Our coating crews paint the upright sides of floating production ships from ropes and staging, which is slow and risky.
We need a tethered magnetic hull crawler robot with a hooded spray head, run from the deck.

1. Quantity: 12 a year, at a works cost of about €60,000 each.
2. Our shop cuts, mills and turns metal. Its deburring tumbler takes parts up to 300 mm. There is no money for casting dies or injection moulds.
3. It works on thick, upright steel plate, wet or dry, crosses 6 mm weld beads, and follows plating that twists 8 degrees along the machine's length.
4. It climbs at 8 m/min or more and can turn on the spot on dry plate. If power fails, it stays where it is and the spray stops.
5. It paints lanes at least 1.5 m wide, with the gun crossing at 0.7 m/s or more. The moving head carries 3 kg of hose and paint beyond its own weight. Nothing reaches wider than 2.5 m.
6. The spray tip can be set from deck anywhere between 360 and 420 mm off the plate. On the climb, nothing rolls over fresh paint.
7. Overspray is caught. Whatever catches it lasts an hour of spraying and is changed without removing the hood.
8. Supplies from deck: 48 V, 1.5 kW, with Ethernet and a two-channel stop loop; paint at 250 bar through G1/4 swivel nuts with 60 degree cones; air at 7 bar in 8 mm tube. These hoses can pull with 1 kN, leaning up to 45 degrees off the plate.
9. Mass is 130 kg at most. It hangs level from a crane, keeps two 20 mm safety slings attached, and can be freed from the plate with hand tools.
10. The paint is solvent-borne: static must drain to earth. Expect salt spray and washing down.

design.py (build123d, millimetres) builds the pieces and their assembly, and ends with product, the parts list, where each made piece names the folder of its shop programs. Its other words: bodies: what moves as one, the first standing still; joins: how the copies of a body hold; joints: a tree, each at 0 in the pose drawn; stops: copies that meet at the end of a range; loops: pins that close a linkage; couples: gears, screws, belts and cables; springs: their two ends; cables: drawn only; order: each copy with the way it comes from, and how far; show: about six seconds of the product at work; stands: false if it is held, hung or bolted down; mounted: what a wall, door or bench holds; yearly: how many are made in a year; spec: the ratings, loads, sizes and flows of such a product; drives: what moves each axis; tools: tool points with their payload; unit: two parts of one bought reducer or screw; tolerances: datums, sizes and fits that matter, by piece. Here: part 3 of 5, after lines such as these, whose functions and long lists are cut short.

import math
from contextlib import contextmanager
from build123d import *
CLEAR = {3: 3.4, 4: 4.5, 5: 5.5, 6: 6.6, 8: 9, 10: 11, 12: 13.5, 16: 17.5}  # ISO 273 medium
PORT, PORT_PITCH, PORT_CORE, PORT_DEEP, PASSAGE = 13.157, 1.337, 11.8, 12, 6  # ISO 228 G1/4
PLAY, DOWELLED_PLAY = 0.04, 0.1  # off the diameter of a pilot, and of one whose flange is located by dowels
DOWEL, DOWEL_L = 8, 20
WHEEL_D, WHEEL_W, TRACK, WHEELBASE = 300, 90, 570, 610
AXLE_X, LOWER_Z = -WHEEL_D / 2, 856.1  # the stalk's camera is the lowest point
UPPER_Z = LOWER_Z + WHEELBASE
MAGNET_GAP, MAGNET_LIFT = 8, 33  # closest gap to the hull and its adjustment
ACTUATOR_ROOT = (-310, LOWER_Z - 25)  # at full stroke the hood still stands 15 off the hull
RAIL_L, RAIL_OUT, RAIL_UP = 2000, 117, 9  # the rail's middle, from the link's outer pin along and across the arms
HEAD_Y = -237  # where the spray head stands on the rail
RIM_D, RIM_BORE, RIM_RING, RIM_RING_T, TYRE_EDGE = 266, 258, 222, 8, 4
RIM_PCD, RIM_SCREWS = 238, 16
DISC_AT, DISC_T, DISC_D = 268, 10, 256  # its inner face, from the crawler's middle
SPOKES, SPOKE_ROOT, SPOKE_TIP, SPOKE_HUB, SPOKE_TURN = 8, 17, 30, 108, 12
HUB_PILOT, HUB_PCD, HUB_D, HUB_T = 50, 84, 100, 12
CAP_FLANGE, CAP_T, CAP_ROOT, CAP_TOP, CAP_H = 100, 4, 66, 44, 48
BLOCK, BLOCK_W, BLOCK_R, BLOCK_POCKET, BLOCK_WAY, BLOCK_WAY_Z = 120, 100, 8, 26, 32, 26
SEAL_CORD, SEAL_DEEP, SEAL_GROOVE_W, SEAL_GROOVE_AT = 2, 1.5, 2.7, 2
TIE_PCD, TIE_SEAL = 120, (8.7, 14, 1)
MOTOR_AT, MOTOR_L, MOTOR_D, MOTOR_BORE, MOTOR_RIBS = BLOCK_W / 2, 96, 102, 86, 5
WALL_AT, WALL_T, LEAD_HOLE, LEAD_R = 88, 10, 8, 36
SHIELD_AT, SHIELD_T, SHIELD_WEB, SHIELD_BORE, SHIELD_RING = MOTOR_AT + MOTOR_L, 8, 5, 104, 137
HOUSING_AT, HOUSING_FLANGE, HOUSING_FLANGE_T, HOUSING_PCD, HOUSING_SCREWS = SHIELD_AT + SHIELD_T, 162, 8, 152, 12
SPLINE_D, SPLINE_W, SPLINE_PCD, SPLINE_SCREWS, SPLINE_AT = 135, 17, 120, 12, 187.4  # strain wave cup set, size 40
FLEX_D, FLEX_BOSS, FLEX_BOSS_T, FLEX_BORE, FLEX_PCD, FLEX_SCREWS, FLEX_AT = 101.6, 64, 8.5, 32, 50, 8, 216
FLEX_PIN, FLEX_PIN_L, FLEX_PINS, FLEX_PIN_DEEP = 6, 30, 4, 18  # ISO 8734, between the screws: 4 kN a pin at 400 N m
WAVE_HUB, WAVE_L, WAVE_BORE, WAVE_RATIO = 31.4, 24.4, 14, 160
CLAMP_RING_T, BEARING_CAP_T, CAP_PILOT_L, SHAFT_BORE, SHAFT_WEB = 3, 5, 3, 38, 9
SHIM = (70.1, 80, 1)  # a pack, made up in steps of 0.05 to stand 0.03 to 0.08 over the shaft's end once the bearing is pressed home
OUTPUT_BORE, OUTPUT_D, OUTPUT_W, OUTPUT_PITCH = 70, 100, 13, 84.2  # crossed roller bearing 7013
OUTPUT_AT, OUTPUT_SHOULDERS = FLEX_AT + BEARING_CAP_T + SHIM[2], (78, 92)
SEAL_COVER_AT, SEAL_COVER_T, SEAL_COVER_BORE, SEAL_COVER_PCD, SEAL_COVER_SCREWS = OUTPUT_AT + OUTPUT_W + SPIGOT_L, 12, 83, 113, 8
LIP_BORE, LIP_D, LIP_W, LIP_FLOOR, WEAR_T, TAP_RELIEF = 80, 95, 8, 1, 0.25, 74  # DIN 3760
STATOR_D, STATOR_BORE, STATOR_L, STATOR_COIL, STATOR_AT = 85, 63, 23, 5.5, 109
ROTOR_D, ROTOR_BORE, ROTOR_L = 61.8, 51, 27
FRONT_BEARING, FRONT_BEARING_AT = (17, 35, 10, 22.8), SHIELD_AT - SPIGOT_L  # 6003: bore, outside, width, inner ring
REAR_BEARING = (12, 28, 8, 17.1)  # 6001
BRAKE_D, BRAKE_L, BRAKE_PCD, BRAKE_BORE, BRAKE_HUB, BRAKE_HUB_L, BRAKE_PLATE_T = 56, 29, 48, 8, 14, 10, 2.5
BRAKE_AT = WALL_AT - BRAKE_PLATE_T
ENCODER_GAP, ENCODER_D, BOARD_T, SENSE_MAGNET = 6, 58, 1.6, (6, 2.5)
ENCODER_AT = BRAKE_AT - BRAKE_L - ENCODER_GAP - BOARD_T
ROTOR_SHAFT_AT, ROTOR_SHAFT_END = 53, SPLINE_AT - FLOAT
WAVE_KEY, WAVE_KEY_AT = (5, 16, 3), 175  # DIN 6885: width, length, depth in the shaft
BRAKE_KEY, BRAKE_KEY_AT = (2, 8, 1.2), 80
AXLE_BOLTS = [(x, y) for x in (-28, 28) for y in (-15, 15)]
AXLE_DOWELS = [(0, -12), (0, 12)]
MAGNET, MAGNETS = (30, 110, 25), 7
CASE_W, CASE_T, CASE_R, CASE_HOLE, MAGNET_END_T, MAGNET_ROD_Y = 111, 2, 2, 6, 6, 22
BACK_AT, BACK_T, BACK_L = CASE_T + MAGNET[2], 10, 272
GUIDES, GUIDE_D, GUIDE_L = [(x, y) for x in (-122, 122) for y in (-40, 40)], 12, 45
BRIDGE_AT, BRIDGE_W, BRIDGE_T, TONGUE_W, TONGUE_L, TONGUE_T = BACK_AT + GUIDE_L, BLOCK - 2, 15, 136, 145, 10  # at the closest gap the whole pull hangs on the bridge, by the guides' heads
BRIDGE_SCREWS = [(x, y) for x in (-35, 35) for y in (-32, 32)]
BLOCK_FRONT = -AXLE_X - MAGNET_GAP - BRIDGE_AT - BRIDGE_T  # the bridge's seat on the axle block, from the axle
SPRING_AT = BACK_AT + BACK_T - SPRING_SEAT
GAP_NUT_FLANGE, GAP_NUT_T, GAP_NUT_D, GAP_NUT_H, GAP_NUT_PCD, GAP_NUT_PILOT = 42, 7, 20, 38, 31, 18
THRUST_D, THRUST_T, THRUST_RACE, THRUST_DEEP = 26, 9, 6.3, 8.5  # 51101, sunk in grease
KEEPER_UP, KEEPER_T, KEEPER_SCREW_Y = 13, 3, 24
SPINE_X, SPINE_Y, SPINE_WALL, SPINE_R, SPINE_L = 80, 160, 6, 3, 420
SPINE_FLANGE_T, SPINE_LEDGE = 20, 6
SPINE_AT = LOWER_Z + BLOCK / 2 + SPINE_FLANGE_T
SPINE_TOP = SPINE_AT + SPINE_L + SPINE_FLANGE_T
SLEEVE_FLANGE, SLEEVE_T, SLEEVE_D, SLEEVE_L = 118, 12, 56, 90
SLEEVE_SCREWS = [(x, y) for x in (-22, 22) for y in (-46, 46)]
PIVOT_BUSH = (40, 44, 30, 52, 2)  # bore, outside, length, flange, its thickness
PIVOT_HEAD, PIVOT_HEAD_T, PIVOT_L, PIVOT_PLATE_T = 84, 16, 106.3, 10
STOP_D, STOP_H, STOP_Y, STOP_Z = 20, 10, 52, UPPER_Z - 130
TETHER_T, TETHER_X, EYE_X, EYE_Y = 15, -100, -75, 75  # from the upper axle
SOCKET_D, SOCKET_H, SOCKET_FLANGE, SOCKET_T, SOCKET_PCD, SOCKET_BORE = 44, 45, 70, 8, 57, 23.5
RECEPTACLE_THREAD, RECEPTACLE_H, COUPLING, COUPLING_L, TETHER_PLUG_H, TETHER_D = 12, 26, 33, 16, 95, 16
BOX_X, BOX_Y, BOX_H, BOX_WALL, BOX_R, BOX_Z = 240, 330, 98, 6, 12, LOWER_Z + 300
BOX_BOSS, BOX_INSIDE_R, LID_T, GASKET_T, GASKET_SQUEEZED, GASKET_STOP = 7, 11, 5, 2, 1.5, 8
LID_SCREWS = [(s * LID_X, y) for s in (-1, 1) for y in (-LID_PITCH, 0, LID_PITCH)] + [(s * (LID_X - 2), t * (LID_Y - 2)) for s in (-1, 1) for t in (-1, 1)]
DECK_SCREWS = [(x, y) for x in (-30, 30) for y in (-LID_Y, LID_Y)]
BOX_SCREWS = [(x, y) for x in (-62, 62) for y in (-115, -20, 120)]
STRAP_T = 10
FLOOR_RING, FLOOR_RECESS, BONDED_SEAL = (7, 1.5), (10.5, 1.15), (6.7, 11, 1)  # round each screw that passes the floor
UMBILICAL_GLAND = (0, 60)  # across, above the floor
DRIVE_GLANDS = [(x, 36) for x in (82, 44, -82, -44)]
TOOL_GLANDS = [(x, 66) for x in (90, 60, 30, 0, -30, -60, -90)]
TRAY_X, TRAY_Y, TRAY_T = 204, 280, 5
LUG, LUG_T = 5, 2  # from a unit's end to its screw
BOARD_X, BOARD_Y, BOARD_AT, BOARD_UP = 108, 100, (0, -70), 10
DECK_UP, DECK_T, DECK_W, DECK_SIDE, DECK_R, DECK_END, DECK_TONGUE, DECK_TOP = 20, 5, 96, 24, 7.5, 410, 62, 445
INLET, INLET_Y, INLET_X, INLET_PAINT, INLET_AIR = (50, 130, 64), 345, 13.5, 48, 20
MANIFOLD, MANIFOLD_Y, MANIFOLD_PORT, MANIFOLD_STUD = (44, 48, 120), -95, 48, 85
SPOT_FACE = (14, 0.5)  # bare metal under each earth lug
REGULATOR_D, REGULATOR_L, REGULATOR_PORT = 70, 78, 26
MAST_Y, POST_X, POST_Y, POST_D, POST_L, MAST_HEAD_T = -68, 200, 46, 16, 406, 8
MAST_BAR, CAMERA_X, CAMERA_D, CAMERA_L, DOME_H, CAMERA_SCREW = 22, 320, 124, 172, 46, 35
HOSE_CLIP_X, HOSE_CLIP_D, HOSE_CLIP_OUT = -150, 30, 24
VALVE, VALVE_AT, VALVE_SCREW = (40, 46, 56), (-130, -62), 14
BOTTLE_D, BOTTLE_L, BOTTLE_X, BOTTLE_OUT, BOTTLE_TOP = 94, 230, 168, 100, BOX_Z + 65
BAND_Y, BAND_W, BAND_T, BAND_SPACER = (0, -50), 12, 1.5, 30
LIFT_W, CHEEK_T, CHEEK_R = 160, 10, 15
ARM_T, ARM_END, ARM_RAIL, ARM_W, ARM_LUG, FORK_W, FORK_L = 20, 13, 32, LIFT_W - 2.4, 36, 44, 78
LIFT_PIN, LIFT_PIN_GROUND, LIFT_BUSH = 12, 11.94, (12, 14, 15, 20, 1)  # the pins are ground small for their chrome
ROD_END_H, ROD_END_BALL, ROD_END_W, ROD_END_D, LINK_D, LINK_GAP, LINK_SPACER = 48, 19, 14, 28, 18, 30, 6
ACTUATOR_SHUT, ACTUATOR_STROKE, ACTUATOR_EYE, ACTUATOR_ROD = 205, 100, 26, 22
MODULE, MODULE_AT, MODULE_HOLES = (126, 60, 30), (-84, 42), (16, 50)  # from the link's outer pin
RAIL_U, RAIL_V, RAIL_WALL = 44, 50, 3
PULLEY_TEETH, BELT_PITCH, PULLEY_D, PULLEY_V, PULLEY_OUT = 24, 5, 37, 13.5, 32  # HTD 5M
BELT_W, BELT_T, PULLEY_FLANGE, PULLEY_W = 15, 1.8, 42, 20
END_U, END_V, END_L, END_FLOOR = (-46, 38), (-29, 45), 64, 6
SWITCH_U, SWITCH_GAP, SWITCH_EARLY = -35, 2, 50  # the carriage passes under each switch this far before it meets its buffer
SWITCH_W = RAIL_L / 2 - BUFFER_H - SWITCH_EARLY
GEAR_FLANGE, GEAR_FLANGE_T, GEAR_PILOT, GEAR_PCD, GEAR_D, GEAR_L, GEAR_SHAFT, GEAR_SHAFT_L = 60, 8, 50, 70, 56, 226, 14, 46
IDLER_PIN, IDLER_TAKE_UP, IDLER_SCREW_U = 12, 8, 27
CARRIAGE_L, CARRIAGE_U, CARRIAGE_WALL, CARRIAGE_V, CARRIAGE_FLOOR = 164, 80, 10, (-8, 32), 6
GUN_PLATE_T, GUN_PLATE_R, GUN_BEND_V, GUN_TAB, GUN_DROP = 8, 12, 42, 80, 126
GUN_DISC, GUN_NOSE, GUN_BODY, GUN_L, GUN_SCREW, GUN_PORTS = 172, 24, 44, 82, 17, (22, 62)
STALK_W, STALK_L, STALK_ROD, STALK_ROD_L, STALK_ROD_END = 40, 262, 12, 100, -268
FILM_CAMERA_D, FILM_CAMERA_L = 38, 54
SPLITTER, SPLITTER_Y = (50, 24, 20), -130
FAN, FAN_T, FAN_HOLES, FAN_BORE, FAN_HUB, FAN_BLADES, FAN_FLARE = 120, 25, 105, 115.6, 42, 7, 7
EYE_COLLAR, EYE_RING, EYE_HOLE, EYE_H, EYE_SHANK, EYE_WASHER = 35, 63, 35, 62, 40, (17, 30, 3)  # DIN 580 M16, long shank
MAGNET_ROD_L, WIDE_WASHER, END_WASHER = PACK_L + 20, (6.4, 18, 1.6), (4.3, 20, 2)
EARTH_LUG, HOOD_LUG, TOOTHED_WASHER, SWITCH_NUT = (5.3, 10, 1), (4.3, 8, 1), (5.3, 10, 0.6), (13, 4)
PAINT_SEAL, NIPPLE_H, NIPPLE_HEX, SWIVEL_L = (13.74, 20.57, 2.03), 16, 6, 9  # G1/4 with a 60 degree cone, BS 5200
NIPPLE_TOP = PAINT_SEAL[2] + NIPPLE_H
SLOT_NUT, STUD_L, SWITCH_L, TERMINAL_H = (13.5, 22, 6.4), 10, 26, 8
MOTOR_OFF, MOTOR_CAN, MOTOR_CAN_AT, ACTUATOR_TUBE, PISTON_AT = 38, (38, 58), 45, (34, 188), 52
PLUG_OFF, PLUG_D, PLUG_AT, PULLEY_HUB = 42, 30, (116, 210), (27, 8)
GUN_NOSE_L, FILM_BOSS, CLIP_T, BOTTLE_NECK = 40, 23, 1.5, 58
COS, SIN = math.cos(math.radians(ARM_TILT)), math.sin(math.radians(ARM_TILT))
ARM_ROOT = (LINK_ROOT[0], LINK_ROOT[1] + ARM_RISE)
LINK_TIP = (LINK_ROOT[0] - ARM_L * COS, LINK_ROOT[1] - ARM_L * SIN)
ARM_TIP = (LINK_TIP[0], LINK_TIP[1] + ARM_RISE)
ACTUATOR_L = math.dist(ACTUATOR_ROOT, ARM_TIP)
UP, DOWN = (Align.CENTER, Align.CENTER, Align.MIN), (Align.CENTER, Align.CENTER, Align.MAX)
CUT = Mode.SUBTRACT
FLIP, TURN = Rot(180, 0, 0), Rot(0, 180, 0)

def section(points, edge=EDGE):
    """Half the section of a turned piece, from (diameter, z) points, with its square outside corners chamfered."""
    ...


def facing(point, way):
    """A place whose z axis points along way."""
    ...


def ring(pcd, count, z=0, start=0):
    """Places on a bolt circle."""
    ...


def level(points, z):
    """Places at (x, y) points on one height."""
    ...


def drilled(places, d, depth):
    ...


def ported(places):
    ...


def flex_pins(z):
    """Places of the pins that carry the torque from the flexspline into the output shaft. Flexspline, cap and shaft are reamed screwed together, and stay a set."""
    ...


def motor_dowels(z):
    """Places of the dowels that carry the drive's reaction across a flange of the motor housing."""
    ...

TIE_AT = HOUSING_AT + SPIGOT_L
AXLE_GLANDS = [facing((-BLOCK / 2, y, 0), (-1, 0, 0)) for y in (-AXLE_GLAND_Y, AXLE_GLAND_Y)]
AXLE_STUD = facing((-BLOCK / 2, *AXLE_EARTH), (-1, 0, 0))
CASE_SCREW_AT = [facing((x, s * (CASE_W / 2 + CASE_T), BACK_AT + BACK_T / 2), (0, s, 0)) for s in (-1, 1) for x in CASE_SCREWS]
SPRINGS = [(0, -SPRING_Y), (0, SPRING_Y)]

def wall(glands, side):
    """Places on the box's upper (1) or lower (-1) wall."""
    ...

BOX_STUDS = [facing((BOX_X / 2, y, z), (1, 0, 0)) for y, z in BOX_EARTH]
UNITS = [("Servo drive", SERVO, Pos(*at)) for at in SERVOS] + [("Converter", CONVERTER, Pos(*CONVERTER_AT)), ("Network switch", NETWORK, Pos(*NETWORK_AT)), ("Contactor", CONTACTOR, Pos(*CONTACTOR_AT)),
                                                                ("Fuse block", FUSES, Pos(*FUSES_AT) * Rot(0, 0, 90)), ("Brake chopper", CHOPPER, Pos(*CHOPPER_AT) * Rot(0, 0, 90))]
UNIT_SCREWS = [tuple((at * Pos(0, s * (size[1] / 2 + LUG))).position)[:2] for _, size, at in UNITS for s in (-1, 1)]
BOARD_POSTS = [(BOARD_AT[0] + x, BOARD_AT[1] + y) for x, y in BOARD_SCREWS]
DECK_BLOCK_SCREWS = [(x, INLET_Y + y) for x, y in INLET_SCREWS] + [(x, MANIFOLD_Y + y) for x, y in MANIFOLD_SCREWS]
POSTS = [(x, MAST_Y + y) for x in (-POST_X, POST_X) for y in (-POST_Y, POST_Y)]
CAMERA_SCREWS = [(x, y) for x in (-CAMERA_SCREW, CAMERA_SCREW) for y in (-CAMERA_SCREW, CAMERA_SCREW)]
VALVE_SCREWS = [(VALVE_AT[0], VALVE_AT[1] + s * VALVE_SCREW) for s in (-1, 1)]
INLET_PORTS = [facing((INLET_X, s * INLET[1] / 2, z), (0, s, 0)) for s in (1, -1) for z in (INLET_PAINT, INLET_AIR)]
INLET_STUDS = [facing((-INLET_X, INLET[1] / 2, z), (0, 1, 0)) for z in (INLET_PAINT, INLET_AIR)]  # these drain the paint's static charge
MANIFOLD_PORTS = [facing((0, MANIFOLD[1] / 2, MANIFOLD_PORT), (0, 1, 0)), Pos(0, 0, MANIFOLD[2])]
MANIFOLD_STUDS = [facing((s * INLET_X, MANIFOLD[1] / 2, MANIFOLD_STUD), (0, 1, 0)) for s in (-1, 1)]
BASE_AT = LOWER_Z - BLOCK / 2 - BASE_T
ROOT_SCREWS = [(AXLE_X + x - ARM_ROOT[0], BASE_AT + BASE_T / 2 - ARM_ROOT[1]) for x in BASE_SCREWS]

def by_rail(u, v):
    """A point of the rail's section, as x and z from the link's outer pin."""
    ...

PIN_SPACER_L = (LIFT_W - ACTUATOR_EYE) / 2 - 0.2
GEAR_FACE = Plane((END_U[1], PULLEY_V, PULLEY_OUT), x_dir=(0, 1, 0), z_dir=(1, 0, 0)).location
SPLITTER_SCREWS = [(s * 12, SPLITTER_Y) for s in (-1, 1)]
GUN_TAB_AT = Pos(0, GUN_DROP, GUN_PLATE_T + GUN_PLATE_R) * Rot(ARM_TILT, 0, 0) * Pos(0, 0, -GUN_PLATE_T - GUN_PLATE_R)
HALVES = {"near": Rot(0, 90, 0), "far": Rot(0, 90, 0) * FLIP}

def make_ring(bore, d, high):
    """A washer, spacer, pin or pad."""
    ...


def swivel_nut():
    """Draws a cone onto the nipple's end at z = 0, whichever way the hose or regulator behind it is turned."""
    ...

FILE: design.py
def make_wave_generator():
    d, top = FLEX_D - 5, SPLINE_W - 0.3
    with BuildPart() as plug:
        revolve(section([(WAVE_BORE, 0), (d, 0), (d, top), (d - 8, top), (d - 8, top - 4), (d - 19, top - 4), (d - 19, top), (WAVE_HUB, top), (WAVE_HUB, WAVE_L), (WAVE_BORE, WAVE_L)], 0), Axis.Z)
        Box(WAVE_KEY[0], WAVE_BORE / 2 + 2.3, WAVE_L, align=(Align.CENTER, Align.MIN, Align.MIN), mode=CUT)
    return plug.part


def make_stator_stack():
    with BuildPart() as stack:
        Cylinder(STATOR_D / 2, STATOR_L, align=UP)
        Hole(STATOR_BORE / 2)
        with PolarLocations(STATOR_BORE / 2, 18):
            Box(2.4, 1.2, STATOR_L, align=UP, mode=CUT)
    return stack.part


def make_stator_windings():
    outer, inner = STATOR_D - 4.4, STATOR_BORE + 2.6
    with BuildPart() as windings:
        for z, end in ((0, -STATOR_COIL), (STATOR_L, STATOR_L + STATOR_COIL)):
            middle = z + 0.7 * (end - z)
            revolve(section([(inner, z), (outer, z), (outer, middle), (outer - 3, end), (inner + 3, end), (inner, middle)], 0), Axis.Z)
    return windings.part


def make_rotor_ring():
    with BuildPart() as rotor:
        with Locations((0, 0, STATOR_L / 2)):
            Cylinder(ROTOR_D / 2, ROTOR_L)
            with PolarLocations(ROTOR_D / 2, 20):
                Box(0.55 * (ROTOR_D - ROTOR_BORE), 0.5, ROTOR_L, mode=CUT)  # between the magnets
        Hole(ROTOR_BORE / 2)
    return rotor.part


def make_brake_body():
    low = 8.2  # armature and coil stand on three sleeves, over the disc
    with BuildPart() as brake:
        revolve(section([(BRAKE_HUB + 1, low - 3), (BRAKE_D - 1, low - 3), (BRAKE_D - 1, low), (BRAKE_D, low), (BRAKE_D, BRAKE_L), (BRAKE_HUB + 1, BRAKE_L)]), Axis.Z)
        with Locations(*ring(BRAKE_PCD, 3, 0, 90)):
            Cylinder(2.75, low, align=UP)
        drilled(ring(BRAKE_PCD, 3, BRAKE_L, 90), 3.2, BRAKE_L)
    return brake.part


def make_brake_disc():
    with BuildPart() as disc:
        revolve(section([(BRAKE_BORE, 0.1), (40.5, 0.1), (40.5, 5.1), (BRAKE_HUB, 5.1), (BRAKE_HUB, BRAKE_HUB_L), (BRAKE_BORE, BRAKE_HUB_L)], 0), Axis.Z)
        Box(BRAKE_KEY[0], BRAKE_BORE / 2 + 1, BRAKE_HUB_L, align=(Align.CENTER, Align.MIN, Align.MIN), mode=CUT)
    return disc.part


def make_outer_ring(size):
    _, d, wide, inner = size
    with BuildPart() as race:
        revolve(section([(inner + 0.2, 0.3), (d - 4, 0.3), (d - 4, 0), (d, 0), (d, wide), (d - 4, wide), (d - 4, wide - 0.3), (inner + 0.2, wide - 0.3)], 0), Axis.Z)
    return race.part


def make_inner_ring(size):
    return make_ring(size[0], size[3], size[2])


def make_roller_ring(bore, d):
    with BuildPart() as race:  # the rollers aren't drawn
        revolve(section([(bore, 0), (d, 0), (d, OUTPUT_W), (bore, OUTPUT_W)]), Axis.Z)
    return race.part


def make_lip_seal():
    lip = LIP_BORE + 2 * WEAR_T
    with BuildPart() as seal:
        revolve(section([(LIP_D + 0.3, 0), (LIP_D + 0.3, LIP_W), (lip, LIP_W), (lip, LIP_W - 0.6), (lip + 2, LIP_W - 2), (lip, 2.6), (lip, 2), (lip + 2, 0.8), (lip + 5, 0.8),
                         (lip + 5, LIP_W - 2), (LIP_D - 4, LIP_W - 2), (LIP_D - 4, 0)], 0), Axis.Z)
    return seal.part


def make_o_ring(bore, cord=SEAL_CORD):
    with BuildPart() as seal:
        Torus((bore + cord) / 2, cord / 2)
    return seal.part


def make_magnet_block():
    """North is -z in a pole block, and -x in a side magnet."""
    with BuildPart() as block:
        Box(*MAGNET)
        chamfer(block.edges().filter_by(Axis.X), 1.5)
        drilled([facing((MAGNET[0] / 2, y, 0), (1, 0, 0)) for y in (-MAGNET_ROD_Y, MAGNET_ROD_Y)], CLEAR[6], MAGNET[0])
    return block.part


# ================================================================ bought: electrics, valves and cameras
def make_unit(size):
    """A potted module with a terminal strip and a lug at each end."""
    with BuildPart() as unit:
        Box(*size, align=UP)
        Box(size[0] - 8, size[1] + 4 * LUG, LUG_T, align=UP)
        Box(size[0] - 14, size[1] - 8, size[2] + TERMINAL_H, align=UP)
        drilled(level([(0, s * (size[1] / 2 + LUG)) for s in (-1, 1)], LUG_T), CLEAR[3], LUG_T)
    return unit.part


REGULATOR_OUTLET = facing((0, -REGULATOR_D / 2, REGULATOR_PORT), (0, -1, 0))


def make_regulator():
    d, top = REGULATOR_D, REGULATOR_L
    with BuildPart() as regulator:
        swivel_nut()
        revolve(section([(0, 0), (PORT + 3, 0), (PORT + 3, 8), (d - 10, 8), (d - 10, 42), (d, 42), (d, 56), (40, top - 8), (20, top - 8), (20, top), (0, top)]), Axis.Z)
        with Locations(REGULATOR_OUTLET):
            Cylinder(12, 16, align=DOWN)
        ported([REGULATOR_OUTLET])
        drilled([REGULATOR_OUTLET], PASSAGE, d / 2 + 2)
        drilled([FLIP], PASSAGE, REGULATOR_PORT + 5)
    return regulator.part


VALVE_PORTS = [facing((VALVE[0] / 2 + 10, y, z), (1, 0, 0)) for y, z in ((11, 40), (-11, 40), (-11, 18))]


def make_gun_valve():
    with BuildPart() as valve:
        Box(*VALVE, align=UP)
        fillet(valve.edges().filter_by(Axis.Z), 3)
        with Locations(*VALVE_PORTS):
            Cylinder(6.5, 10, align=DOWN)
        drilled([FLIP * Pos(0, s * VALVE_SCREW) for s in (-1, 1)], 6, 11)
    return valve.part


def make_camera_housing():
    d, rings = CAMERA_D, (16, 38, 60)
    grooves = [p for z in rings for p in ((d, z), (d - 3, z), (d - 3, z + 2), (d, z + 2))]
    with BuildPart() as housing:
        revolve(section([(0, 0), (d, 0), *grooves, (d, CAMERA_L - 16), (d - 18, CAMERA_L), (0, CAMERA_L)]), Axis.Z)
        drilled([FLIP * at for at in level(CAMERA_SCREWS, 0)], 6, 11)
    return housing.part


def make_camera_dome():
    r = CAMERA_D / 2 - 12
    with BuildPart() as dome:
        with BuildSketch(Plane.XZ):
            with BuildLine():
                Polyline((r, 0), (0, 0), (0, DOME_H))
                RadiusArc((0, DOME_H), (r, 0), (r * r + DOME_H * DOME_H) / (2 * DOME_H))
            make_face()
        revolve(axis=Axis.Z)
    return dome.part


def make_hose_clip():
    with BuildPart() as clip:
        with Locations(Pos(-HOSE_CLIP_OUT, 0, HOSE_CLIP_D / 2 + CLIP_T) * Rot(90, 0, 0)):
            Cylinder(HOSE_CLIP_D / 2 + CLIP_T, 15)
        with Locations((8, 0, 0)):
            Box(HOSE_CLIP_OUT + 8, 15, 2 * CLIP_T, align=(Align.MAX, Align.CENTER, Align.MIN))
        with Locations(Pos(-HOSE_CLIP_OUT, 0, HOSE_CLIP_D / 2 + CLIP_T) * Rot(90, 0, 0)):
            Cylinder(HOSE_CLIP_D / 2, 15, mode=CUT)
        drilled([Pos(0, 0, 2 * CLIP_T)], CLEAR[6], 2 * CLIP_T)
    return clip.part


BOTTLE_PORTS = [Pos(0, 0, BOTTLE_NECK), facing((0, -22, BOTTLE_NECK - 18), (0, -1, 0))]


def make_air_bottle():
    with BuildPart() as bottle:
        Cylinder(BOTTLE_D / 2, BOTTLE_L, align=DOWN)
        fillet(bottle.edges().filter_by(GeomType.CIRCLE), 34)
        revolve(section([(0, -2), (26, -2), (26, 14), (18, 14), (18, BOTTLE_NECK - 10), (13, BOTTLE_NECK - 10), (13, BOTTLE_NECK), (0, BOTTLE_NECK)]), Axis.Z)
        with Locations(BOTTLE_PORTS[1]):
            Cylinder(6.5, 22, align=DOWN)
    return bottle.part


BAND_BOSS = BOTTLE_OUT - STRAP_T - BAND_SPACER


def make_pipe_clamp():
    with BuildPart() as clamp:
        Cylinder(BOTTLE_D / 2 + BAND_T, BAND_W)
        Box(BOTTLE_D + 24, 6, BAND_W)  # the ears, with their screws drawn shut
        with Locations(*[Pos(s * (BOTTLE_D / 2 + 7), 0) * Rot(90, 0, 0) for s in (-1, 1)]):
            Cylinder(4.5, 14)
        with Locations(facing((0, BAND_BOSS, 0), (0, 1, 0))):
            Cylinder(7, 16, align=DOWN)
            Cylinder(4, 11.5, align=DOWN, mode=CUT)
        Hole(BOTTLE_D / 2)
    return clamp.part


# ================================================================ bought: tool lift and traverse
def make_rod_end():
    with BuildPart() as end:
        with Locations(Rot(90, 0, 0)):
            Cylinder(ROD_END_D / 2, 10.5)
        Cylinder(5, ROD_END_H, align=DOWN)
        with Locations(Rot(90, 0, 0)):
            Sphere(ROD_END_BALL / 2 + 0.03, mode=CUT)
    return end.part


def make_rod_end_ball():
    with BuildPart() as ball:
        Sphere(ROD_END_BALL / 2)
        Cylinder(ROD_END_BALL, ROD_END_W, mode=Mode.INTERSECT)
        Hole(5.02)
    return ball.part


def make_actuator_housing():
    with BuildPart() as housing:
        with Locations(Rot(90, 0, 0)):
            Cylinder(ACTUATOR_EYE / 2, ACTUATOR_EYE)
        Box(ACTUATOR_EYE - 4, ACTUATOR_EYE, 15, align=UP)
        with BuildSketch(Plane.XY.offset(15)):
            with Locations((-MOTOR_OFF / 2, 0)):
                SlotCenterToCenter(MOTOR_OFF, MOTOR_CAN[0] + 4)
        extrude(amount=MOTOR_CAN_AT - 15)
        with Locations((0, 0, MOTOR_CAN_AT)):
            Cylinder(ACTUATOR_TUBE[0] / 2, ACTUATOR_TUBE[1] - MOTOR_CAN_AT, align=UP)
        drilled([Pos(0, 0, ACTUATOR_TUBE[1])], ACTUATOR_ROD + 0.2, ACTUATOR_TUBE[1] - PISTON_AT)
        drilled([Pos(0, 0, PISTON_AT + 10 + ACTUATOR_STROKE)], ACTUATOR_ROD + 6.2, ACTUATOR_STROKE + 10)
        drilled([facing((0, ACTUATOR_EYE / 2, 0), (0, 1, 0))], LIFT_PIN + 0.1, ACTUATOR_EYE)
    return housing.part


def make_actuator_rod():
    with BuildPart() as rod:
        revolve(section([(0, PISTON_AT), (ACTUATOR_ROD + 6, PISTON_AT), (ACTUATOR_ROD + 6, PISTON_AT + 10), (ACTUATOR_ROD, PISTON_AT + 10), (ACTUATOR_ROD, ACTUATOR_SHUT + 12), (0, ACTUATOR_SHUT + 12)]), Axis.Z)
        drilled([facing((0, ACTUATOR_ROD / 2, ACTUATOR_SHUT), (0, 1, 0))], LIFT_PIN + 0.1, ACTUATOR_ROD)
    return rod.part


def make_io_module():
    with BuildPart() as module:
        Box(*MODULE, align=UP)
        fillet(module.edges().filter_by(Axis.Z), 4)
        with Locations(*[(x, s * (MODULE[1] / 2 - 8), MODULE[2]) for x in range(-54, 55, 12) for s in (-1, 1)]):
            Box(5, 16, 10, align=DOWN, mode=CUT)
        drilled(level([(x, 0) for x in MODULE_HOLES], MODULE[2]), CLEAR[5], MODULE[2])
    return module.part


def make_gearmotor():
    d = GEAR_D
    joints = [p for z in (40, 72, 96, 190) for p in ((d, z), (d - 4, z), (d - 4, z + 3), (d, z + 3))]
    with BuildPart() as motor:
        with BuildSketch():
            RectangleRounded(GEAR_FLANGE, GEAR_FLANGE, 4)
        extrude(amount=GEAR_FLANGE_T)
        revolve(section([(0, -3), (GEAR_PILOT - PLAY, -3), (GEAR_PILOT - PLAY, 1), (d, 1), *joints, (d, GEAR_L), (0, GEAR_L)]), Axis.Z)
        with Locations((-PLUG_OFF, 0, PLUG_AT[0])):
            Cylinder(PLUG_D / 2, PLUG_AT[1] - PLUG_AT[0], align=UP)
        drilled(ring(GEAR_PCD, 4, GEAR_FLANGE_T, 45), CLEAR[5], GEAR_FLANGE_T)
        drilled([Pos(0, 0, 24)], GEAR_SHAFT + 0.1, 27)
    return motor.part


def make_gearmotor_shaft():
    with BuildPart() as shaft:
        with Locations((0, 0, -GEAR_SHAFT_L)):
            Cylinder(GEAR_SHAFT / 2 - 0.01, GEAR_SHAFT_L + 23.9, align=UP)
            Box(GEAR_SHAFT / 2 + 2, 5, 28, align=(Align.MIN, Align.CENTER, Align.MIN))  # its key, DIN 6885
    return shaft.part


def toothed_wheel(bore):
    half, inner = PULLEY_W / 2, PULLEY_W / 2 - 1.5
    with BuildPart() as wheel:
        revolve(section([(bore, -half), (PULLEY_FLANGE, -half), (PULLEY_FLANGE, -inner), (PULLEY_D, -inner), (PULLEY_D, inner), (PULLEY_FLANGE, inner), (PULLEY_FLANGE, half), (bore, half)], 0), Axis.Z)
        with PolarLocations(PULLEY_D / 2 - 0.5, PULLEY_TEETH):
            Cylinder(1.6, 2 * inner, mode=CUT)
    return wheel.part


PULLEY_SCREW = facing((0, GEAR_SHAFT / 2 + 6, (PULLEY_W + PULLEY_HUB[1]) / 2), (0, 1, 0))


def make_drive_pulley():
    with BuildPart() as pulley:
        add(toothed_wheel(GEAR_SHAFT))
        with Locations((0, 0, PULLEY_W / 2)):
            Cylinder(PULLEY_HUB[0] / 2, PULLEY_HUB[1], align=UP)
        Hole(GEAR_SHAFT / 2)
        Box(GEAR_SHAFT / 2 + 2.3, 5, 3 * PULLEY_W, align=(Align.MIN, Align.CENTER, Align.CENTER), mode=CUT)
        drilled([PULLEY_SCREW * Pos(0, 0, 1)], 5, 8)
    return pulley.part

def make_idler_wheel():
    return toothed_wheel(IDLER_PIN + 6.1)


PULLEY_SPAN = RAIL_L + 2 * PULLEY_OUT


def make_belt():
    with BuildPart() as belt:  # an open belt whose ends meet under the clamp; drawn endless and without teeth
        with BuildSketch():
            SlotCenterToCenter(PULLEY_SPAN, PULLEY_D + 2 * BELT_T)
            SlotCenterToCenter(PULLEY_SPAN, PULLEY_D, mode=CUT)
        extrude(amount=BELT_W / 2, both=True)
    return belt.part


def make_end_switch():
    with BuildPart() as switch:
        Cylinder(4, SWITCH_L, align=UP)
    return switch.part


# ================================================================ bought: spray head
GUN_PORT_AT = [facing((0, s * GUN_BODY / 2, z), (0, s, 0)) for s, z in ((-1, GUN_PORTS[0]), (1, GUN_PORTS[1]), (-1, GUN_PORTS[1]))]  # the paint enters from below, where its hose has room to bend
GUN_STUD = facing((-GUN_BODY / 2, 0, GUN_PORTS[0] + 8), (-1, 0, 0))
GUN_SCREWS = [(x, y) for x in (-GUN_SCREW, GUN_SCREW) for y in (-GUN_SCREW, GUN_SCREW)]


def make_spray_gun():
    with BuildPart() as gun:
        Box(GUN_BODY, GUN_BODY, 42, align=UP)
        with Locations((0, 0, 46)):
            Box(GUN_BODY, GUN_BODY, GUN_L - 46, align=UP)
        chamfer(gun.edges().filter_by(Axis.Z), 2)
        revolve(section([(0, -GUN_NOSE_L), (14, -GUN_NOSE_L), (GUN_NOSE, 8 - GUN_NOSE_L), (GUN_NOSE, 1), (36, 1), (36, GUN_L + 6), (0, GUN_L + 6)]), Axis.Z)
        ported(GUN_PORT_AT)
        drilled(GUN_PORT_AT[:1], PASSAGE, GUN_BODY / 2 + 2)
        drilled([Pos(0, 0, GUN_PORTS[0])], 2, GUN_PORTS[0] + GUN_NOSE_L)
        drilled([FLIP * at for at in level(GUN_SCREWS, 0)] + [GUN_STUD], 5, 13)
    return gun.part


SPLITTER_PORTS = [facing((x, s * (SPLITTER[1] / 2 + 10), SPLITTER[2] / 2 + 2), (0, s, 0)) for x, s in ((0, 1), (-19, 1), (19, 1), (19, -1))]


def make_splitter():
    with BuildPart() as splitter:
        Box(*SPLITTER, align=UP)
        with Locations(*SPLITTER_PORTS):
            Cylinder(5.5, 10, align=DOWN)
        drilled(level([(x, 0) for x, _ in SPLITTER_SCREWS], SPLITTER[2]), CLEAR[4], SPLITTER[2])
    return splitter.part


def make_film_camera():
    d, half = FILM_CAMERA_D, FILM_CAMERA_L / 2
    with BuildPart() as camera:
        revolve(section([(0, 3 - half), (d - 10, 3 - half), (d - 8, -half), (d, -half), (d, 10 - half), (d - 4, 10 - half), (d - 4, half - 10), (d, half - 10), (d, half), (0, half)]), Axis.Z)
        with Locations(facing((0, FILM_BOSS, 0), (0, 1, 0))):
            Cylinder(8, 12, align=DOWN)
            Cylinder(4, 12, align=DOWN, mode=CUT)
    return camera.part


def make_fan_frame():
    with BuildPart() as mouth_flare:
        with Locations((0, 0, FAN_T)):
            Cone(FAN_BORE / 2, FAN_BORE / 2 + FAN_FLARE, FAN_FLARE, align=DOWN)
            Box(FAN - 3, FAN - 3, FAN_FLARE, align=DOWN, mode=Mode.INTERSECT)
    with BuildPart() as frame:
        with BuildSketch():
            RectangleRounded(FAN, FAN, 7)
            Circle(FAN_BORE / 2, mode=CUT)
        extrude(amount=FAN_T)
        add(mouth_flare.part, mode=CUT)
        with Locations((0, 0, FAN_T)):
            Cylinder(FAN_HUB / 2, 3, align=DOWN)
            Cylinder(2, FAN_T - 6, align=DOWN)
            with PolarLocations(FAN_HUB / 2 - 3, 4, 10):
                Box(4, FAN_BORE / 2 + FAN_FLARE, 3, align=(Align.CENTER, Align.MIN, Align.MAX))
        with BuildSketch():
            RectangleRounded(FAN, FAN, 7)
        extrude(amount=FAN_T, mode=Mode.INTERSECT)
        drilled(ring(FAN_HOLES * math.sqrt(2), 4, FAN_T, 45), CLEAR[4], FAN_T)
    return frame.part


def make_fan_impeller():
    with BuildPart() as impeller:
        with Locations((0, 0, 2)):
            Cylinder(FAN_HUB / 2 - 0.5, FAN_T - 5.1, align=UP)
        with Locations(*[at * Rot(30, 0, 0) for at in ring(FAN_BORE - 42, FAN_BLADES, FAN_T / 2 - 1)]):
            Box(36, 26, 1.4)
        drilled([Pos(0, 0, FAN_T)], 4.1, FAN_T - 5.9)
    return impeller.part


# ================================================================ the build, in the order of assembly
AT, BODIES, JOINS, STEPS = {}, {"frame": []}, [], [[]]
ALONG_Z, AGAINST_Z = (0, 0, 1), (0, 0, -1)


def point(at, x=0, y=0, z=0):
    return [round(c, 3) for c in (at * Pos(x, y, z)).position]


def heading(at, way=ALONG_Z):
    return [round(c, 5) for c in (at * Pos(*way)).position - at.position]


def copy_of(name, body, at):
    AT.setdefault(name, []).append(at)
    BODIES.setdefault(body, []).append(f"{name}-{len(AT[name])}")
    return BODIES[body][-1]


def fit(name, body, places, way=ALONG_Z, travel=150, join=None, unit=()):
    """Copies of a piece come in from way: in their own axes, or as a Vector in the product's. join: (copy, kind); unit: (name, body, place) of what is sold with it."""
    ways, copies = {}, []
    for at in places:
        copies.append(copy_of(name, body, at))
        ways.setdefault(tuple(way if isinstance(way, Vector) else heading(at, way)), []).extend([copies[-1]] + [copy_of(other, on, at * shift) for other, on, shift in unit])
        if join:
            JOINS.append([copies[-1], *join])
    STEPS[-1].extend({"put": put, "from": list(along), "travel": travel} for along, put in ways.items())
    return copies


def fit_one(name, body, at, *args, **words):
    return fit(name, body, [at], *args, **words)[0]


def on(frame, places):
    return [frame * at for at in places]


def under(points, z):
    """Places for screws that go in from below."""
    return [Pos(x, y, z) * FLIP for x, y in points]


@contextmanager
def aside(group, way, travel=300):
    """What is fitted inside this block is built at the bench, and then comes in from way."""
    STEPS.append([])
    yield
    steps = STEPS.pop()
    STEPS[-1] += [{"group": group, "steps": steps}, {"put": [f"@{group}"], "from": list(way), "travel": travel}]


def outboard(x, z):
    """A frame that looks off the hull: x across, y along the travel."""
    return Plane((x, 0, z), x_dir=(0, -1, 0), z_dir=(-1, 0, 0)).location


def wheel_drive(side, axle, base):
    """Motor, brake, reducer and output bearing of one wheel. base: z runs out along the axle."""
    wheel, rotor, out, turned = f"{side} wheel", f"{side} rotor", heading(base), base * Rot(0, 0, SPOKE_TURN)

    def at(station, turn=Pos()):
        return base * Pos(0, 0, station) * turn

    def o_ring(name, face, way):
        fit(name, axle, [at(face + way * (SEAL_GROOVE_AT + SEAL_GROOVE_W / 2))], (0, 0, way), 30)

    with aside(f"{side} motor", out):
        case = fit_one("Motor housing", axle, at(MOTOR_AT))
        o_ring("O-ring", MOTOR_AT, -1)
        fit("Stator stack", axle, [at(STATOR_AT)], join=(case, "glue"), unit=[("Stator windings", axle, Pos())])
        with aside(rotor, out):
            shaft = fit_one("Rotor shaft", rotor, at(ROTOR_SHAFT_AT))
            fit("Rotor ring", rotor, [at(STATOR_AT)], join=(shaft, "glue"))
            fit("Sense magnet", rotor, [at(ROTOR_SHAFT_AT)], AGAINST_Z, 20, (shaft, "glue"))
            fit("Rear bearing inner ring", rotor, [at(WALL_AT + WALL_T - REAR_BEARING[2])], AGAINST_Z, join=(shaft, "press"), unit=[("Rear bearing outer ring", axle, Pos())])
            fit("Front bearing inner ring", rotor, [at(FRONT_BEARING_AT)], join=(shaft, "press"), unit=[("Front bearing outer ring", axle, Pos())])
            for name, key, d, station in (("Reducer key", WAVE_KEY, WAVE_BORE, WAVE_KEY_AT), ("Brake key", BRAKE_KEY, BRAKE_BORE, BRAKE_KEY_AT)):
                fit(name, rotor, [base * Plane((0, d / 2 - key[2], station), x_dir=(0, 0, 1), z_dir=(0, 1, 0)).location], travel=40, join=(shaft, "press"))
        with aside(f"{side} shield", out):
            shield = fit_one("Motor shield", axle, at(SHIELD_AT))
            fit("Dowel", axle, on(base, motor_dowels(SHIELD_AT - DOWEL_L / 2)), AGAINST_Z, 30, (shield, "press"))
            o_ring("Shield O-ring", SHIELD_AT, -1)
            o_ring("Housing O-ring", HOUSING_AT, 1)
        fit("Brake plate", axle, [at(BRAKE_AT)], AGAINST_Z)
        fit("Brake body", axle, [at(BRAKE_AT, TURN)], unit=[("Brake disc", rotor, Pos())])
        fit("Encoder spacer", axle, on(base, ring(BRAKE_PCD, 3, ENCODER_AT + BOARD_T, 90)), AGAINST_Z)
        fit("Encoder board", axle, [at(ENCODER_AT)], AGAINST_Z)
        fit("Screw M3x45", axle, on(base, [p * FLIP for p in ring(BRAKE_PCD, 3, ENCODER_AT, 90)]))
    fit("Tie seal", axle, on(base, ring(TIE_PCD, 4, TIE_AT, 45)))
    fit("Screw M8x130", axle, on(base, ring(TIE_PCD, 4, TIE_AT + TIE_SEAL[2], 45)))
    fit("Wave generator", rotor, [at(SPLINE_AT, TURN)], AGAINST_Z)
    fit("End washer", rotor, [at(SPLINE_AT)])
    fit("Screw M4x12", rotor, [at(SPLINE_AT + END_WASHER[2])])
    with aside(f"{side} output", out):
        fit("Bearing housing", axle, [at(HOUSING_AT)])
        fit("Output bearing outer ring", axle, [at(OUTPUT_AT)], unit=[("Output bearing inner ring", wheel, Pos())])
        inner_ring = BODIES[wheel][-1]
        with aside(f"{side} seal", out):
            cover = fit_one("Seal cover", axle, at(SEAL_COVER_AT))
            o_ring("Cover O-ring", SEAL_COVER_AT, -1)
            fit("Lip seal", axle, [at(SEAL_COVER_AT + LIP_FLOOR)], join=(cover, "press"))
        fit("Screw M5x25", axle, on(base, ring(SEAL_COVER_PCD, SEAL_COVER_SCREWS, SEAL_COVER_AT + SEAL_COVER_T)))
        with aside(f"{side} shaft", out):
            shaft = fit_one("Output shaft", wheel, turned * Pos(0, 0, OUTPUT_AT))
            fit("Wear sleeve", wheel, [at(SEAL_COVER_AT)], AGAINST_Z, join=(shaft, "press"))
            fit("Flexspline pin", wheel, on(turned, flex_pins(FLEX_AT + BEARING_CAP_T + FLEX_PIN_DEEP - 1 - FLEX_PIN_L)), AGAINST_Z, 40, (shaft, "press"))
        JOINS.append([inner_ring, shaft, "press"])  # a sleeve backs the ring from inside while the shaft goes in
        fit("Bearing shim", wheel, [at(OUTPUT_AT - SHIM[2])], AGAINST_Z)
        fit("Bearing cap", wheel, [turned * Pos(0, 0, FLEX_AT)], AGAINST_Z)
        fit("Flexspline", wheel, [turned * Pos(0, 0, SPLINE_AT) * TURN])
        fit("Clamp ring", wheel, [turned * Pos(0, 0, FLEX_AT - FLEX_BOSS_T - CLAMP_RING_T)], AGAINST_Z)
        fit("Alloy screw M6x35", wheel, on(turned, [p * FLIP for p in ring(FLEX_PCD, FLEX_SCREWS, FLEX_AT - FLEX_BOSS_T - CLAMP_RING_T)]))
        fit("Circular spline", axle, [at(SPLINE_AT, TURN)])
        fit("Alloy screw M6x30", axle, on(base, [p * FLIP for p in ring(SPLINE_PCD, SPLINE_SCREWS, SPLINE_AT - SPLINE_W)]))
    fit("Screw M5x16", axle, on(base, ring(HOUSING_PCD, HOUSING_SCREWS, HOUSING_AT + HOUSING_FLANGE_T)))


def spoked_wheel(side, base):
    wheel, turned = f"{side} wheel", base * Rot(0, 0, SPOKE_TURN)
    with aside(wheel, heading(base)):
        rim = fit_one("Rim", wheel, turned * Pos(0, 0, TRACK / 2))
        tyre = copy_of("Tyre", wheel, turned * Pos(0, 0, TRACK / 2))
        JOINS.append([tyre, rim, "overmould"])
        STEPS[-1].append({"put": [tyre], "in_place": "poured"})
        fit("Spoke disc", wheel, [turned * Pos(0, 0, DISC_AT)], AGAINST_Z)
        fit("Button screw M5x16", wheel, on(turned, ring(RIM_PCD, RIM_SCREWS, DISC_AT + DISC_T + RIM_RING_T)))
    fit("Hub cap", wheel, [turned * Pos(0, 0, DISC_AT + DISC_T)])
    fit("Screw M8x25", wheel, on(turned, ring(HUB_PCD, SPOKES, DISC_AT + DISC_T + CAP_T, 180 / SPOKES)))


def axle_module(name, body, z):
    centre = Pos(AXLE_X, 0, z)
    block = fit_one("Axle block", body, centre)
    fit("Dowel", body, [centre * side * p for side in (Pos(), FLIP) for p in level(AXLE_DOWELS, (BLOCK - DOWEL_L) / 2)], join=(block, "press"))
    fit("Dowel", body, [centre * end * p for end in SIDES.values() for p in motor_dowels(MOTOR_AT - DOWEL_L / 2)], join=(block, "press"))
    fit("Gland M20", body, on(centre, AXLE_GLANDS))
    earth_lugs(body, spot_seats(centre, [AXLE_STUD]))
    for side, turn in SIDES.items():
        wheel_drive(f"{name} {side}", body, centre * turn)


def magnet_mount(name, axle, z, bridge):
    """What the axle carries for its magnet pack."""
    base, screw, face = outboard(-MAGNET_GAP, z), f"{name} gap screw", BRIDGE_AT + BRIDGE_T + BLOCK_FRONT + BLOCK / 2
    fit(bridge, axle, [base * Pos(0, 0, BRIDGE_AT)], AGAINST_Z)
    fit("Sunk screw M8x30", axle, on(base, under(BRIDGE_SCREWS, BRIDGE_AT)))
    fit("Thrust bearing housing washer", axle, [base * Pos(0, 0, face - THRUST_DEEP)], unit=[("Thrust bearing shaft washer", screw, Pos(0, 0, THRUST_RACE))])
    fit("Gap screw", screw, [base * Pos(0, 0, face - THRUST_DEEP + THRUST_T)], travel=220)
    posts = [(0, -KEEPER_SCREW_Y), (0, KEEPER_SCREW_Y)]
    fit("Keeper spacer", axle, on(base, level(posts, face)))
    fit("Gap keeper", axle, [base * Pos(0, 0, face + KEEPER_UP)])
    fit("Screw M5x25", axle, on(base, level(posts, face + KEEPER_UP + KEEPER_T)))


def magnet_pack(name, axle, z):
    """The blocks are pushed down their rods one by one in a screw jig of aluminium, each with its north face where the row wants it."""
    base, pack = outboard(-MAGNET_GAP, z), f"{name} magnet"
    middle, top = CASE_T + MAGNET[2] / 2, BACK_AT + BACK_T
    ends = [base * Plane((s * MAGNETS * MAGNET[0] / 2, 0, middle), x_dir=(0, 1, 0), z_dir=(s, 0, 0)).location for s in (-1, 1)]
    nuts = [[end * Pos(x, 0, MAGNET_END_T) for x in (-MAGNET_ROD_Y, MAGNET_ROD_Y)] for end in ends]
    fit("Guide spring", pack, on(base, level(SPRINGS, SPRING_AT)), AGAINST_Z)
    with aside(pack, (1, 0, 0)):
        fit("Magnet end", pack, ends[:1])
        fit("Threaded rod", pack, [base * facing((MAGNET_ROD_L / 2, y, middle), (1, 0, 0)) for y in (-MAGNET_ROD_Y, MAGNET_ROD_Y)], travel=260)
        fit("Lock nut M6", pack, nuts[0])
        row = [base * Pos((k - (MAGNETS - 1) / 2) * MAGNET[0], 0, middle) * Rot(0, 180 * (k // 2), 0) for k in range(MAGNETS)]
        blocks = [fit_one("Side magnet" if k % 2 else "Magnet block", pack, at, Vector(heading(base, (1, 0, 0))), 260) for k, at in enumerate(row)]
        fit("Magnet end", pack, ends[1:])
        fit("Lock nut M6", pack, nuts[1])
        case = fit_one("Magnet case", pack, base, AGAINST_Z)
        JOINS.extend([block, case, "glue"] for block in blocks)  # potted in epoxy against sea water
        back = fit_one("Magnet back", pack, base * Pos(0, 0, BACK_AT))
        fit("Button screw M5x12", pack, on(base, CASE_SCREW_AT))
        fit("Guide bush", pack, on(base, level(GUIDES, top)), join=(back, "press"))
        fit("Gap nut", pack, [base * Pos(0, 0, top)])
        fit("Button screw M5x16", pack, on(base, ring(GAP_NUT_PCD, 4, top + GAP_NUT_T, 45)))
    fit("Guide screw", axle, on(base, under(GUIDES, BACK_AT)))


def nipples(body, ports):
    """A bonded seal and a nipple in each paint port; gives the places of their ends."""
    fit("Paint seal", body, ports, travel=30)
    fit("Paint nipple", body, [at * Pos(0, 0, PAINT_SEAL[2]) for at in ports], travel=30)
    return [at * Pos(0, 0, NIPPLE_TOP) for at in ports]


def spot_seats(frame, studs):
    return [frame * at * Pos(0, 0, -SPOT_FACE[1]) for at in studs]


def bonding_screws(name, body, seats):
    """Screws on toothed washers, which bite through the anodising of the plate that they hold."""
    fit("Toothed washer", body, seats, travel=40)
    fit(name, body, [at * Pos(0, 0, TOOTHED_WASHER[2]) for at in seats])


def earth_lugs(body, seats):
    for name, z in (("Toothed washer", 0), ("Earth lug", TOOTHED_WASHER[2]), ("Screw M5x10", TOOTHED_WASHER[2] + EARTH_LUG[2])):
        fit(name, body, [at * Pos(0, 0, z) for at in seats], travel=40)


SIDES = {"near": Rot(90, 0, 0), "far": Rot(-90, 0, 0)}
AXLES = {"lower": ("frame", LOWER_Z), "upper": ("upper axle", UPPER_Z)}
WHEELS = [(f"{name} {side}", body, Pos(AXLE_X, 0, z) * turn) for name, (body, z) in AXLES.items() for side, turn in SIDES.items()]
SPINE = Pos(AXLE_X, 0, 0)
PIVOT_AT = SPINE_TOP + SLEEVE_T + PIVOT_BUSH[4]
TETHER = SPINE * Pos(0, 0, UPPER_Z + BLOCK / 2)
RECEPTACLE = TETHER * Pos(TETHER_X, 0, TETHER_T + SOCKET_H)
BOX = outboard(AXLE_X - SPINE_X / 2 - STRAP_T, BOX_Z)
LID_AT = BOX_H + GASKET_SQUEEZED
TRAY = BOX * Pos(0, 0, BOX_WALL + TRAY_T)
DECK = BOX * Pos(0, 0, LID_AT + LID_T + DECK_UP + DECK_T)
INLET_AT, MANIFOLD_AT = DECK * Pos(0, INLET_Y), DECK * Pos(0, MANIFOLD_Y)
REGULATOR = MANIFOLD_AT * Pos(0, 0, MANIFOLD[2] + NIPPLE_TOP)
EARTH_SEATS = spot_seats(INLET_AT, INLET_STUDS) + spot_seats(MANIFOLD_AT, MANIFOLD_STUDS)
MAST = BOX * Pos(0, MAST_Y, POST_L)
GUN_VALVE = MAST * Pos(*VALVE_AT) * FLIP
BOTTLE = BOX * Pos(BOTTLE_X, BOTTLE_TOP - BOX_Z, -BOTTLE_OUT) * Rot(-90, 0, 0)
ARM = Plane((ARM_ROOT[0], 0, ARM_ROOT[1]), x_dir=(-COS, 0, -SIN), z_dir=(SIN, 0, -COS)).location
PUSH = Vector(ARM_TIP[0] - ACTUATOR_ROOT[0], 0, ARM_TIP[1] - ACTUATOR_ROOT[1]).normalized()
ACTUATOR = Plane((ACTUATOR_ROOT[0], 0, ACTUATOR_ROOT[1]), x_dir=(PUSH.Z, 0, -PUSH.X), z_dir=PUSH).location
LINK_Y = LIFT_W / 2 + CHEEK_T + LINK_SPACER + ROD_END_W / 2
RAIL = Plane((LINK_TIP[0] + by_rail(0, 0)[0], 0, LINK_TIP[1] + by_rail(0, 0)[1]), x_dir=(-COS, 0, -SIN), z_dir=(0, -1, 0)).location
RAIL_TOP = RAIL * Pos(0, -RAIL_V / 2, 0) * Rot(90, 0, 0)  # z up from the slot, y along the rail
SWITCHES, SWITCH_DROP = [RAIL_TOP * Pos(SWITCH_U, s * SWITCH_W) for s in (1, -1)], RAIL_V / 2 + CARRIAGE_V[0] - SWITCH_GAP
DRIVE_END, IDLER_END = RAIL * Pos(0, 0, RAIL_L / 2), RAIL * Pos(0, 0, -RAIL_L / 2)
GEARMOTOR = DRIVE_END * GEAR_FACE
PULLEY, IDLER = GEARMOTOR * Pos(0, 0, -END_U[1]), IDLER_END * Plane((0, PULLEY_V, -PULLEY_OUT), x_dir=(0, 0, -1), z_dir=(1, 0, 0)).location
CARRIAGE = RAIL * Pos(0, 0, -HEAD_Y)
GUN_TAB_FACE = CARRIAGE * Plane((-CARRIAGE_U / 2 - GUN_PLATE_T, GUN_BEND_V, 0), x_dir=(0, 0, 1), z_dir=(1, 0, 0)).location
GUN_PLATE = GUN_TAB_FACE * GUN_TAB_AT.inverse()
GUN = GUN_PLATE * Pos(0, 0, GUN_PLATE_T)
HOODS = {side: GUN_PLATE * turn for side, turn in HALVES.items()}
FILM_CAMERA = GUN * Pos(0, STALK_ROD_END - FILM_BOSS, STALK_ROD / 2)


def across(xz, y):
    """A place on a pin of the tool lift, y to one side; its z axis points away from the middle."""
    return Pos(xz[0], y, xz[1]) * Rot(-90 if y > 0 else 90, 0, 0)


def cheeks(xz):
    return [Pos(xz[0], y, xz[1]) * Rot(90, 0, 0) for y in (-LIFT_W / 2, LIFT_W / 2 + CHEEK_T)]


def cheek_screws(origin, points):
    return [across((origin[0] + x, origin[1] + z), s * (LIFT_W / 2 + CHEEK_T)) for s in (-1, 1) for x, z in points]


def lift_pin(body, xz):
    fit("Lift pin", body, [across(xz, 0)], travel=240)
    ends = cheek_screws(xz, [(0, 0)])
    fit("Wide washer", body, ends)
    fit("Screw M6x14", body, [end * Pos(0, 0, WIDE_WASHER[2]) for end in ends])


# the spine, welded by TIG all round both flanges, and the roll pivot
tube = fit_one("Spine tube", "frame", SPINE * Pos(0, 0, SPINE_AT))
fit("Spine foot", "frame", [SPINE * Pos(0, 0, SPINE_AT - SPINE_FLANGE_T)], AGAINST_Z, join=(tube, "weld"))
fit("Spine head", "frame", [SPINE * Pos(0, 0, SPINE_AT + SPINE_L)], join=(tube, "weld"))
fit("Roll stop", "frame", [SPINE * facing((SPINE_X / 2, y, STOP_Z), (1, 0, 0)) for y in (-STOP_Y, STOP_Y)])
with aside("pivot", ALONG_Z):
    sleeve = fit_one("Pivot sleeve", "frame", SPINE * Pos(0, 0, SPINE_TOP))
    fit("Pivot bush", "frame", [SPINE * Pos(0, 0, SPINE_TOP + SLEEVE_T), SPINE * Pos(0, 0, SPINE_TOP - SLEEVE_L) * FLIP], join=(sleeve, "press"))
    fit("Pivot pin", "upper axle", [SPINE * Pos(0, 0, PIVOT_AT)])
    fit("Pivot plate", "upper axle", [SPINE * Pos(0, 0, PIVOT_AT - PIVOT_L - PIVOT_PLATE_T)], AGAINST_Z)
    fit("Screw M10x30", "upper axle", on(SPINE, under([(0, 0)], PIVOT_AT - PIVOT_L - PIVOT_PLATE_T)))
fit("Screw M8x30", "frame", on(SPINE, level(SLEEVE_SCREWS, SPINE_TOP + SLEEVE_T)))

# the two axles; their bolts also hold the tool base and the tether plate
with aside("lower axle", AGAINST_Z):
    axle_module("lower", *AXLES["lower"])
with aside("tool base", AGAINST_Z):
    fit("Tool base", "frame", [SPINE * Pos(0, 0, BASE_AT)])
    fit("Root cheek", "frame", cheeks(ARM_ROOT), (0, -1, 0))
    fit("Screw M8x25", "frame", cheek_screws(ARM_ROOT, ROOT_SCREWS))
fit("Screw M10x160", "frame", on(SPINE, under(AXLE_BOLTS, BASE_AT)), travel=200)
with aside("upper axle", ALONG_Z):
    axle_module("upper", *AXLES["upper"])
with aside("tether", ALONG_Z):
    eyes = [(EYE_X, -EYE_Y), (EYE_X, EYE_Y)]
    fit("Tether plate", "upper axle", [TETHER])
    fit("Eye bolt", "upper axle", on(TETHER, level(eyes, TETHER_T)))
    fit("Washer M16", "upper axle", on(TETHER, under(eyes, 0)))
    fit("Lock nut M16", "upper axle", on(TETHER, under(eyes, -EYE_WASHER[2])))
    fit("Tether socket", "upper axle", [TETHER * Pos(TETHER_X, 0, TETHER_T)])
    fit("Screw M6x20", "upper axle", on(TETHER * Pos(TETHER_X, 0), ring(SOCKET_PCD, 4, TETHER_T + SOCKET_T, 45)))
    fit("Tether receptacle", "upper axle", [RECEPTACLE])
    fit("Tether plug", "upper axle", [RECEPTACLE * Pos(0, 0, RECEPTACLE_H)])
fit("Screw M10x150", "upper axle", on(TETHER, level(AXLE_BOLTS, TETHER_T)), travel=200)
magnet_mount("lower", *AXLES["lower"], "Magnet bridge")
magnet_mount("upper", *AXLES["upper"], "Stop bridge")

# mast base with posts and bottle, then the box on top of it
with aside("mast base", (-1, 0, 0)):
    fit("Mast base", "frame", [BOX * Pos(0, 0, -STRAP_T)])
    fit("Mast post", "frame", on(BOX, level(POSTS, 0)))
    fit("Screw M8x25", "frame", on(BOX, under(POSTS, -STRAP_T)))
    fit("Bottle spacer", "frame", [BOX * Pos(BOTTLE_X, y, -STRAP_T) * FLIP for y in BAND_Y])
    with aside("bottle", (1, 0, 0)):
        bottle = fit_one("Air bottle", "frame", BOTTLE)
        for y in BAND_Y[::-1]:
            fit("Pipe clamp", "frame", [BOX * Pos(BOTTLE_X, y, -BOTTLE_OUT) * Rot(90, 0, 0)], AGAINST_Z, 260, (bottle, "clamp"))
    fit("Screw M8x50", "frame", on(BOX, level([(BOTTLE_X, y) for y in BAND_Y], 0)))
fit("Box strap", "frame", [BOX * Pos(0, BOX_SCREWS[2][1], -STRAP_T)])
with aside("box", (-1, 0, 0), 450):
    fit("Electronics box", "frame", [BOX])
    for name, places in (("Gland M25", wall([UMBILICAL_GLAND], 1)), ("Gland M20", wall(DRIVE_GLANDS, 1)), ("Gland M16", wall(TOOL_GLANDS, -1))):
        fit(name, "frame", on(BOX, places))
    earth_lugs("frame", spot_seats(BOX, BOX_STUDS))
    fit("Floor O-ring", "frame", on(BOX, level(BOX_SCREWS, BOX_WALL + FLOOR_RECESS[1] / 2)))
    with aside("tray", (-1, 0, 0)):
        fit("Board tray", "frame", [BOX * Pos(0, 0, BOX_WALL)])
        for name, _, place in UNITS:
            fit(name, "frame", [TRAY * place])
        fit("Screw M3x6", "frame", on(TRAY, level(UNIT_SCREWS, LUG_T)))
        fit("Standoff", "frame", on(TRAY, level(BOARD_POSTS, 0)))
        fit("Control board", "frame", [TRAY * Pos(*BOARD_AT, BOARD_UP)])
        fit("Screw M3x6", "frame", on(TRAY, level(BOARD_POSTS, BOARD_UP + BOARD_T)))
fit("Bonded seal", "frame", on(TRAY, level(BOX_SCREWS, 0)))
fit("Screw M6x30", "frame", on(TRAY, level(BOX_SCREWS, BONDED_SEAL[2])))
fit("Lid gasket", "frame", [BOX * Pos(0, 0, BOX_H)], travel=350)
fit("Gasket stop", "frame", on(BOX, level(LID_SCREWS + DECK_SCREWS, BOX_H)))
fit("Box lid", "frame", [BOX * Pos(0, 0, LID_AT)], travel=350)
bonding_screws("Screw M5x20", "frame", on(BOX, level(LID_SCREWS, LID_AT + LID_T)))

# deck with the paint and air blocks, mast head with cameras and gun valve
fit("Deck spacer", "frame", on(BOX, level(DECK_SCREWS, LID_AT + LID_T)))
with aside("deck", (-1, 0, 0), 350):
    fit("Deck plate", "frame", [DECK * Pos(0, 0, -DECK_T)])
    fit("Inlet block", "frame", [INLET_AT])
    fit("Paint manifold", "frame", [MANIFOLD_AT])
    fit("Screw M5x14", "frame", on(DECK, under(DECK_BLOCK_SCREWS, -DECK_T)))
    earth_lugs("frame", EARTH_SEATS)
    fit("Paint regulator", "frame", nipples("frame", on(MANIFOLD_AT, MANIFOLD_PORTS[1:])))
    fit("Paint fitting", "frame", nipples("frame", on(INLET_AT, INLET_PORTS[0::2]) + [MANIFOLD_AT * MANIFOLD_PORTS[0], REGULATOR * REGULATOR_OUTLET]), travel=40)
    fit("Air fitting", "frame", on(INLET_AT, INLET_PORTS[1::2]), travel=40)
bonding_screws("Screw M5x45", "frame", on(DECK, level(DECK_SCREWS, 0)))
with aside("mast head", (-1, 0, 0)):
    fit("Mast head", "frame", [MAST])
    fit("Camera housing", "frame", on(MAST, under([(-CAMERA_X, 0), (CAMERA_X, 0)], 0)), unit=[("Camera dome", "frame", Pos(0, 0, CAMERA_L))])
    fit("Gun valve", "frame", [GUN_VALVE])
    fit("Screw M6x16", "frame", on(MAST, level([(s * CAMERA_X + x, y) for s in (-1, 1) for x, y in CAMERA_SCREWS] + VALVE_SCREWS, MAST_HEAD_T)))
    fit("Hose clip", "frame", [MAST * Pos(HOSE_CLIP_X, 0, MAST_HEAD_T)])
    fit("Screw M6x10", "frame", [MAST * Pos(HOSE_CLIP_X, 0, MAST_HEAD_T + 2 * CLIP_T)])
fit("Screw M8x20", "frame", on(BOX, level(POSTS, POST_L + MAST_HEAD_T)))

# tool lift
with aside("arm", heading(ARM, (1, 0, 0))):
    arm = fit_one("Lift arm", "arm", ARM)
    fit("Lift bush", "arm", [across(pin, s * ARM_W / 2) for pin in (ARM_ROOT, ARM_TIP) for s in (-1, 1)], join=(arm, "press"))
lift_pin("frame", ARM_ROOT)
fit("Actuator housing", "actuator", [ACTUATOR], (1, 0, 0), unit=[("Actuator motor", "actuator", Pos(-MOTOR_OFF, 0, MOTOR_CAN_AT)), ("Actuator rod", "actuator rod", Pos(0, 0, ACTUATOR_L - ACTUATOR_SHUT))])
fit("Pin spacer", "frame", [across(ACTUATOR_ROOT, s * (LIFT_W / 2 - PIN_SPACER_L)) for s in (-1, 1)], -PUSH, 60)
lift_pin("frame", ACTUATOR_ROOT)
fit("Fork spacer", "tool head", [across(ARM_TIP, s * (ACTUATOR_ROD / 2 + 0.1)) for s in (-1, 1)], (-1, 0, 0))
